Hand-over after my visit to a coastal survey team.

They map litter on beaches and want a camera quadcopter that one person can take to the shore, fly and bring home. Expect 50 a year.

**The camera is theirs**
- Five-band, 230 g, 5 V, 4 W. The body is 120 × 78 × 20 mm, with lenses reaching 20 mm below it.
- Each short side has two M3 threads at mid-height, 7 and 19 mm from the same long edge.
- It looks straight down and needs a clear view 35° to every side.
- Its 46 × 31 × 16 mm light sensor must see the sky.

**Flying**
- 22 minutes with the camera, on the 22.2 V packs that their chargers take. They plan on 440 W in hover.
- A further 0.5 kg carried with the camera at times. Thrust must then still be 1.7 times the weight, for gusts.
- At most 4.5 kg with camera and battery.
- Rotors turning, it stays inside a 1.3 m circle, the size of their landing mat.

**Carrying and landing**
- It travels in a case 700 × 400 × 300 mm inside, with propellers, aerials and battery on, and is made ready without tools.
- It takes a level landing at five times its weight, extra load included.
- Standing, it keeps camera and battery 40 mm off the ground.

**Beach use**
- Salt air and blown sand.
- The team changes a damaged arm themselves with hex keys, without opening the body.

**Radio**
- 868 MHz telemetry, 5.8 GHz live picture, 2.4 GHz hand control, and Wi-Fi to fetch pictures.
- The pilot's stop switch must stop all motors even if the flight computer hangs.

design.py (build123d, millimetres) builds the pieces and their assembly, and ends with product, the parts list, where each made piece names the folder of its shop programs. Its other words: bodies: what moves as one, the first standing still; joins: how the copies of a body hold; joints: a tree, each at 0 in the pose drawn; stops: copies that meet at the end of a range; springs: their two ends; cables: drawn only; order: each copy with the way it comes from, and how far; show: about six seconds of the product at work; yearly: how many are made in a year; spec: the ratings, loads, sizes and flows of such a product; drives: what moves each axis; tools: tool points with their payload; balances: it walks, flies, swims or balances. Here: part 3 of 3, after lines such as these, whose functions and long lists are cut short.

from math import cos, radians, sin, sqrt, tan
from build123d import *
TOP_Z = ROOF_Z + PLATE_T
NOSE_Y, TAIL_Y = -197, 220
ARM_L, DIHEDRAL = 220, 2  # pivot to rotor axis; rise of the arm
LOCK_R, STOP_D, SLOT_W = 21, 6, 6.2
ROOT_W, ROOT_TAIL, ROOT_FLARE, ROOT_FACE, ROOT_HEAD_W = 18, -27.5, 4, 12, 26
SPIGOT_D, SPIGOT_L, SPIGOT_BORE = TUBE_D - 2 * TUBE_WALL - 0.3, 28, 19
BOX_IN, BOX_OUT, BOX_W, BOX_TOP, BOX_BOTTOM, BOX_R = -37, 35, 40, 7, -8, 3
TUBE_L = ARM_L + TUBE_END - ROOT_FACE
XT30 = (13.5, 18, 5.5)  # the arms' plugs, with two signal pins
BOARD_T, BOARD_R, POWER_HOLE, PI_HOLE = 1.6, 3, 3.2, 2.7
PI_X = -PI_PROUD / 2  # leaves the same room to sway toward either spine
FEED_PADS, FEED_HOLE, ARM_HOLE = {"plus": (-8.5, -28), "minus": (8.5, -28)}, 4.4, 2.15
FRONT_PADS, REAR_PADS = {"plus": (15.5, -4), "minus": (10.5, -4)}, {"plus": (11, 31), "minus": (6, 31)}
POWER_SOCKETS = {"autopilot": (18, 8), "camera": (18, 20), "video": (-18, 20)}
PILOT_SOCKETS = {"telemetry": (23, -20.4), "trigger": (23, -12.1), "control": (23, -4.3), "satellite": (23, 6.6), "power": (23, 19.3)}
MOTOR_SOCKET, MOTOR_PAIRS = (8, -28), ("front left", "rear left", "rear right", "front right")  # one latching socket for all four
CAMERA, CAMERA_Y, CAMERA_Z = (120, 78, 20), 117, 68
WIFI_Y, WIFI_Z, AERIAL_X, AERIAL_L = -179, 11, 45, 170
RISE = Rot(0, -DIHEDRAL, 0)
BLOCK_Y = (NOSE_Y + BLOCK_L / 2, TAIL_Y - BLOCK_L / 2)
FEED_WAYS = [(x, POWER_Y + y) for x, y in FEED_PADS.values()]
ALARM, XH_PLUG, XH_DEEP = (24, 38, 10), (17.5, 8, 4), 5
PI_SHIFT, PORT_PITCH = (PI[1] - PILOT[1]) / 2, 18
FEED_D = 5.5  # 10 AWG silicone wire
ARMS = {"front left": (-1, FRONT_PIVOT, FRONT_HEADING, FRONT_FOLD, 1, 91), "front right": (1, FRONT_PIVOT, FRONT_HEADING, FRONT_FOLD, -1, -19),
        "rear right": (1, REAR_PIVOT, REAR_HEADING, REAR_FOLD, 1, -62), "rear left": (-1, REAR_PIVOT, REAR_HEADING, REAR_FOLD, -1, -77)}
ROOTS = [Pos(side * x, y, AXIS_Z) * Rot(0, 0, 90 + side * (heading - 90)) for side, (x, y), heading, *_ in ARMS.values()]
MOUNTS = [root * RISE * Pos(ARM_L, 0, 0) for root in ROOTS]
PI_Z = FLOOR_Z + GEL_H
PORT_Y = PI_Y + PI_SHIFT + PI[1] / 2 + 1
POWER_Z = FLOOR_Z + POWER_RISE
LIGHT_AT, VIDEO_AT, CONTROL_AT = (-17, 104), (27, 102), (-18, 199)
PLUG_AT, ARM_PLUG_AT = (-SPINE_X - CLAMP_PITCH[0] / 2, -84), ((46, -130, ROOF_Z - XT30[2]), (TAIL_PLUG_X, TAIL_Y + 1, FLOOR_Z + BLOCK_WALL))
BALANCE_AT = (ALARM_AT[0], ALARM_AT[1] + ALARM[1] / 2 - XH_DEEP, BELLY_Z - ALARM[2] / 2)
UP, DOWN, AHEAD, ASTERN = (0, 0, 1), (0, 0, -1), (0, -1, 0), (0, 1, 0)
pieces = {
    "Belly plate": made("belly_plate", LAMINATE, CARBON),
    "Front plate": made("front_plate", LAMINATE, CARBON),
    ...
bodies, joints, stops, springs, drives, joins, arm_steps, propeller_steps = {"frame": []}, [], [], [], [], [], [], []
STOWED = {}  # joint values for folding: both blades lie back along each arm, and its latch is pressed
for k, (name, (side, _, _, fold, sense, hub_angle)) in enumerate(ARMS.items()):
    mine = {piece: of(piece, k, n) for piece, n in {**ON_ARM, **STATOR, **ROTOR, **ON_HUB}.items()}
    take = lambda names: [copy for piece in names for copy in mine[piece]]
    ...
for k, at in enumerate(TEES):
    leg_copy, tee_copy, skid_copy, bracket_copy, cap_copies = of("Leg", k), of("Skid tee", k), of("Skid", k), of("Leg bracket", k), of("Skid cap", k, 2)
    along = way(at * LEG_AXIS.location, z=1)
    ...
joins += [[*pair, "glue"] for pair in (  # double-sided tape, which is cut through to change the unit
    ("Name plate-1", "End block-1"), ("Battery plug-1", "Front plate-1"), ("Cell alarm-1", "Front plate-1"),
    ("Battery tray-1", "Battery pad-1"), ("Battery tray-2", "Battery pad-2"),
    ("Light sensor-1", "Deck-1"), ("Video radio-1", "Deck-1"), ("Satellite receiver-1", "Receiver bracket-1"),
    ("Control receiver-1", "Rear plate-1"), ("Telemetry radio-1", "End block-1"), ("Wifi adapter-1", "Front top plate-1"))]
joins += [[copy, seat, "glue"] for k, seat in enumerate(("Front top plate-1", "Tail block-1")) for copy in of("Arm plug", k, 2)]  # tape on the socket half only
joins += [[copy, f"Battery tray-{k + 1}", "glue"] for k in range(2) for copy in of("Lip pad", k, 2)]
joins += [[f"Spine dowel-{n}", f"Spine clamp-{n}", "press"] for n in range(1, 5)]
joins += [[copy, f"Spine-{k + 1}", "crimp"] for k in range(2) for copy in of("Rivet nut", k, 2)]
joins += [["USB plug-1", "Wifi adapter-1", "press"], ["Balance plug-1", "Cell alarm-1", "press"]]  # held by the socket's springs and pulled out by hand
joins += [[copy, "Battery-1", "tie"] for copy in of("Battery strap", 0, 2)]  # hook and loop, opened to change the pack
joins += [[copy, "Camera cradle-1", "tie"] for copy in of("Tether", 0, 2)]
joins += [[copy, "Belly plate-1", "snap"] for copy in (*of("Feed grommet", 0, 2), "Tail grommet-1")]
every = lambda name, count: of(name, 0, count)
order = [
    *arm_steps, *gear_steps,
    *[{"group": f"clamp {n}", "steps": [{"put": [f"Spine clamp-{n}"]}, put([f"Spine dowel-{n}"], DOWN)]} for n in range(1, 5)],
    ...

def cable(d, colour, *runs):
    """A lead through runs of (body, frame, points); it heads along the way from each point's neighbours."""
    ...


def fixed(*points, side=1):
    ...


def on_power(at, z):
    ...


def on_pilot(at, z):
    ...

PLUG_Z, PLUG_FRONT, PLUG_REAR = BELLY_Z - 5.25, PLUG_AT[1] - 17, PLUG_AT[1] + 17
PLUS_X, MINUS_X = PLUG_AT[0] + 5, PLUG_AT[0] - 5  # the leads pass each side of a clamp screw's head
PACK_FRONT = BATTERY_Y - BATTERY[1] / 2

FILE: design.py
cables = [
    cable(FEED_D, "red", fixed((-15, PACK_FRONT, 88), (-15, -107, 88), (-22, -120, 90), (-38, -126, 93), (-50, -119, 96), (PLUS_X, -104, PLUG_Z), (PLUS_X, PLUG_FRONT, PLUG_Z))),
    cable(FEED_D, "black", fixed((-8, PACK_FRONT, 88), (-8, -108, 88), (-17, -126, 90), (-38, -133, 93), (-57, -124, 96), (MINUS_X, -106, PLUG_Z), (MINUS_X, PLUG_FRONT, PLUG_Z))),
    cable(1.2, "red", fixed((-22, PACK_FRONT, 55), (-22, -106, 55), (-15, -118, 48), (-4, -128, 46), (4, -126, 62), (12, -116, 85), (BALANCE_AT[0], -122, 96),
                            (BALANCE_AT[0], BALANCE_AT[1] + XH_PLUG[1] + 2, BALANCE_AT[2]), (BALANCE_AT[0], BALANCE_AT[1] + XH_PLUG[1], BALANCE_AT[2]))),
    cable(FEED_D, "red", fixed(on_power(FEED_PADS["plus"], 0), (*FEED_WAYS[0], 105), (*FEED_WAYS[0], 99), (-13.5, 71, 87), (-27, 71, 82.5), (-46, 70, 87), (-64, 60, 95), (-80, 52, 88), (-93, 44, 73),
                            (-99, 28, 57), (-99, 6, 49), (-88, -18, 58), (-68, -38, 82), (PLUS_X, -58, PLUG_Z), (PLUS_X, PLUG_REAR, PLUG_Z))),
    cable(FEED_D, "black", fixed(on_power(FEED_PADS["minus"], 0), (*FEED_WAYS[1], 105), (*FEED_WAYS[1], 98), (3, 71, 78), (-16, 71, 62), (-48, 68, 59), (-78, 56, 69), (-102, 44, 65), (-114, 28, 53),
                              (-112, 6, 46), (-100, -18, 52), (-80, -38, 78), (MINUS_X, -58, PLUG_Z), (MINUS_X, PLUG_REAR, PLUG_Z))),
]
ESC_EDGE, SOCKET_H = -20, 4.3
for k, (name, (side, *_)) in enumerate(ARMS.items()):
    arm, front = f"{name} arm", k < 2
    plug_x, plug_y, plug_z = ARM_PLUG_AT[0 if front else 1]
    plug_z, plug_end = plug_z + XT30[2] / 2, XT30[1] / 2
    sx, sy, sz = on_pilot(MOTOR_SOCKET, SOCKET_H)
    sx += 2.5 * (MOTOR_PAIRS.index(name) - 1.5)
    for colour, pole, lane, pin_at in (("red", "plus", 1, 4), ("black", "minus", -1, -1), ("white", "signal", 0, -4.8)):
        d, y, z = 2.4 if lane else 1.6, side * lane * (1.6 if front else -1.6), -2.5 * (not lane)
        along = [(ROOT_FLARE, y, z), (ROOT_FACE, y, z), (ROOT_FACE + SPIGOT_L, y, z), (TUBE_L, y, z), (ARM_L + BOX_IN + 4, y, z)]
        end = (arm, MOUNTS[k], [(ESC_EDGE - 3, 3 * y, -3 if z else -1.2), (ESC_EDGE + (0 if z else 2), 3 * y, -3 if z else -1.2)])
        if front:  # under the computer, to the plug in the window, and round to the root's tail; the loop is slack for the fold
            y_in, turn = plug_y + pin_at, pin_at / 2
            socket = fixed((26, y_in + 3, 130), (plug_x - plug_end - 4, y_in, plug_z), (plug_x - plug_end, y_in, plug_z), side=side)
            if lane:
                px, py, _ = on_power(FRONT_PADS[pole], 0)
                near, low = 13.6, 108.8 + 1.3 * lane
                source = fixed((px, py, POWER_Z), (px, py - 2, 108.5), (near, py - 14, low), (near, 60, low), (near, -20, low + 1), (near, -66, low + 7),
                               (near + 2, -108, low + 16), side=side)
            else:
                source = fixed((sx, sy, sz), (sx, sy - 1, sz + 3), (sx, sy - 8, sz + 5), (side * 8, -44, 132), (side * 9, -68, 125), (side * 12, -116, 127))
            start = fixed((plug_x + plug_end, y_in, plug_z), (plug_x + plug_end + 4, y_in, plug_z), (73 - 1.6 * turn, y_in + 5, 127), (73 - 1.6 * turn, -110, 121 + turn),
                          (68 + 1.2 * turn, -92, 118 + turn), (79, -82 - 1.2 * turn, 118 + z), side=side)
            entry = (arm, ROOTS[k] * RISE, [(ROOT_TAIL - 3, y, z), *along])
        else:  # along the floor, clear of the compass, to the socket in the tail; back through the window, and in at the root's side
            x, turn = plug_x + pin_at, pin_at / 2
            socket = fixed((x, plug_y - plug_end - 8, plug_z), (x, plug_y - plug_end, plug_z), side=side)
            if lane:
                px, py, _ = on_power(REAR_PADS[pole], 0)
                source = fixed((px, py, POWER_Z), (px, py + 2, 108.5), (px + 2, py + 10, 107.5), (15 + 1.25 * lane, 156, 107.5), (15 + 1.25 * lane, 184, 107.5), side=side)
            else:
                source = fixed((sx, sy, sz), (sx, sy + 1, sz + 3), (sx, sy + 8, sz + 4), (side * 3, 40, 139), (side * 2, 62, 137), (side * 2, 85, 133), (side * 2, 125, 128),
                               (side * 3, 165, 124), (side * 6, 190, 113))
            start = fixed((x, plug_y + plug_end, plug_z), (x, plug_y + plug_end + 4, plug_z), (20, 244 - 1.5 * turn, 115), (27 - 1.5 * turn, 234, 122), (27 - 1.5 * turn, TAIL_Y, 122),
                          (27 - 1.5 * turn, 204, 122 + turn), (26, 186 - turn, 121 + 1.5 * turn), (37, 184 - turn, 120 + 1.5 * turn), (45, 193, 119 + 1.5 * turn), (54, 192, 119 + turn + z / 2), side=side)
            entry = (arm, ROOTS[k] * RISE, [(-LOCK_R / 2 - 2 * lane, side * 12, z + 0.4), (-LOCK_R / 2 + 2.5 - 1.6 * lane, side * (3.5 + 0.5 * lane), z + 0.2), *along])
        cables += [cable(d, colour, source, socket), cable(d, colour, start, entry, end)]
    for y in (-2, 0, 2):  # phases, up through the motor plate
        cables.append(cable(1.6, "black", (arm, MOUNTS[k], [(-16.5, y, 0.2), (-19, y, 0.2), (-23.2, y, 2), (-25, y, 6.2), (-23.2, y, 10.4), (-19, y, 12.2), (-9.5, y, 12.2)])))


def from_pilot(socket):
    x, y, z = on_pilot(PILOT_SOCKETS[socket], SOCKET_H)
    return (x, y, z), (x, y, z + 1)


def from_power(socket):
    x, y, z = on_power(POWER_SOCKETS[socket], BOARD_T + SOCKET_H)
    return (x, y, z), (x, y, z + 2)


CAMERA_BACK, USB_Z = CAMERA_Y + CAMERA[1] / 2, PI_Z + BOARD_T + 12
cables += [
    cable(2, "black", fixed(*from_pilot("power"), (22, 31, 143), (20, 60, 140), (18, 96, 130), (18, 104, 126), *reversed(from_power("autopilot")))),
    cable(1.6, "black", fixed(*from_pilot("telemetry"), (22, -20, 142), (20, -28, 140), (14, -40, 127), (2, -70, 116), (0, -150, 114), (0, -175, 116), (0, BLOCK_Y[0] + 7, 116))),
    cable(1.6, "black", fixed(*from_pilot("satellite"), (20, 19, 143), (12, 50, 141), (-2, 90, 137), (-3, 118, 141), (-3, 134, 142), (6, 146, 150), (5, 153, 159), (0, 153, 161), (-3, 153, 161))),
    cable(1.6, "black", fixed(*from_pilot("control"), (19, 9, 143), (9, 50, 141), (4, 90, 138), (10, 120, 140), (14, 170, 140), (15, 190, 142), (8, 199, 143), (3, 199, 143))),
    cable(1.6, "black", fixed(*from_pilot("trigger"), (18, -1, 143), (-4, 50, 140), (-8, 90, 128), (-16, 135, 122), (-11, 160, 117), (-4, 169, 107), (-4, 170, 99), (-11, 175, 90), (-30, 180, 82),
                              (-48, 176, 70), (-52, 166, 72), (-50, 160, 78), (-50, CAMERA_BACK, 78))),
    cable(2, "red", fixed(*from_power("camera"), (17, 124, 126), (17, 140, 123), (10, 161, 116), (4, 169, 107), (4, 170, 99), (4, 171, 90), (4, 164, 80), (4, 159, 78), (4, CAMERA_BACK, 78))),
    cable(1.6, "red", fixed(*from_power("video"), (-17, 113, 127), (-8, 96, 133), (8, 76, 141), (20, 70, 150), (27, 77, 154), (27, 80, 154), (27, VIDEO_AT[1] - 19, 154))),
    cable(1.6, "black", fixed((-44, CAMERA_BACK, 80), (-44, 162, 80), (-52, 180, 76), (-50, 190, 82), (-28, 184, 90), (-6, 176, 92), (0, 173, 99), (0, 170, 108), (-1, 140, 116), (-4, 112, 124), (-6, 84, 138),
                              (-10, 74, 149), (-12, 80, 156), (-12, 85, 156), (-12, LIGHT_AT[1] - 15.5, 156))),
    cable(3.5, "white", fixed((0, WIFI_Y + 115, TOP_Z + 9), (0, -60, TOP_Z + 9), (12, -42, 145), (30, -30, 138), (33, 0, 132), (33, 50, 132), (29, 70, 131), (16, 78, USB_Z), (3, 72, USB_Z), (PI_X, 62, USB_Z), (PI_X, PORT_Y - 3, USB_Z))),
    cable(2.6, "black", fixed((-10, CAMERA_BACK, 78), (-10, 159, 78), (-7, 167, 83), (0, 166.5, 94), (0, 166, 106), (-3, 158, 119), (-9, 135, 128), (-12, 100, 129), (-17, 72, USB_Z - 6),
                              (PI_X - PORT_PITCH, 62, USB_Z - 7), (PI_X - PORT_PITCH, PORT_Y - 3, USB_Z - 7))),
    cable(2.6, "black", fixed((PI_X - PORT_PITCH, PORT_Y - 3, USB_Z), (PI_X - PORT_PITCH, 62, USB_Z), (-14, 70, 136), (0, 70, 145), (12, 71, 152), (18, 78, 154), (18, VIDEO_AT[1] - 19, 154))),
]

turns = lambda degrees: {f"{name} rotor": degrees for name in ARMS}
folds = lambda share: {f"{name} fold": share * arm[3] for name, arm in ARMS.items()}
product = {
    "name": "Survey quadcopter",
    "yearly": 50,
    "pieces": pieces,
    "bodies": bodies,
    "joins": joins,
    "joints": joints,
    "stops": stops,
    "springs": springs,
    "drives": drives,
    "cables": cables,
    "order": order,
    "tools": [{"on": "Camera cradle-1", "at": [0, CAMERA_Y, CAMERA_Z], "payload_kg": 0.5}],
    "balances": True,  # it flies
    "show": [
        {"move": turns(360), "seconds": 1}, {"move": turns(2520), "seconds": 2.5, "steady": True},
        {"move": {joint: value + 2520 * joint.endswith("rotor") for joint, value in STOWED.items()}, "seconds": 0.7},
        {"move": folds(1), "seconds": 1.2}, {"move": folds(0), "seconds": 1},
        {"move": {joint: 2880 * joint.endswith("rotor") for joint in STOWED}, "seconds": 0.6}],
    "spec": {"grams": 3900,
             "volts": 22.2, "watts": 440, "run_hours": 0.37,
             # Full thrust. In flight it works against the aircraft's inertia, and not against the skids
             "loads": [{"on": copy, "newtons": 21.5, "way": UP} for copy in every("Motor base", 4)]},
}
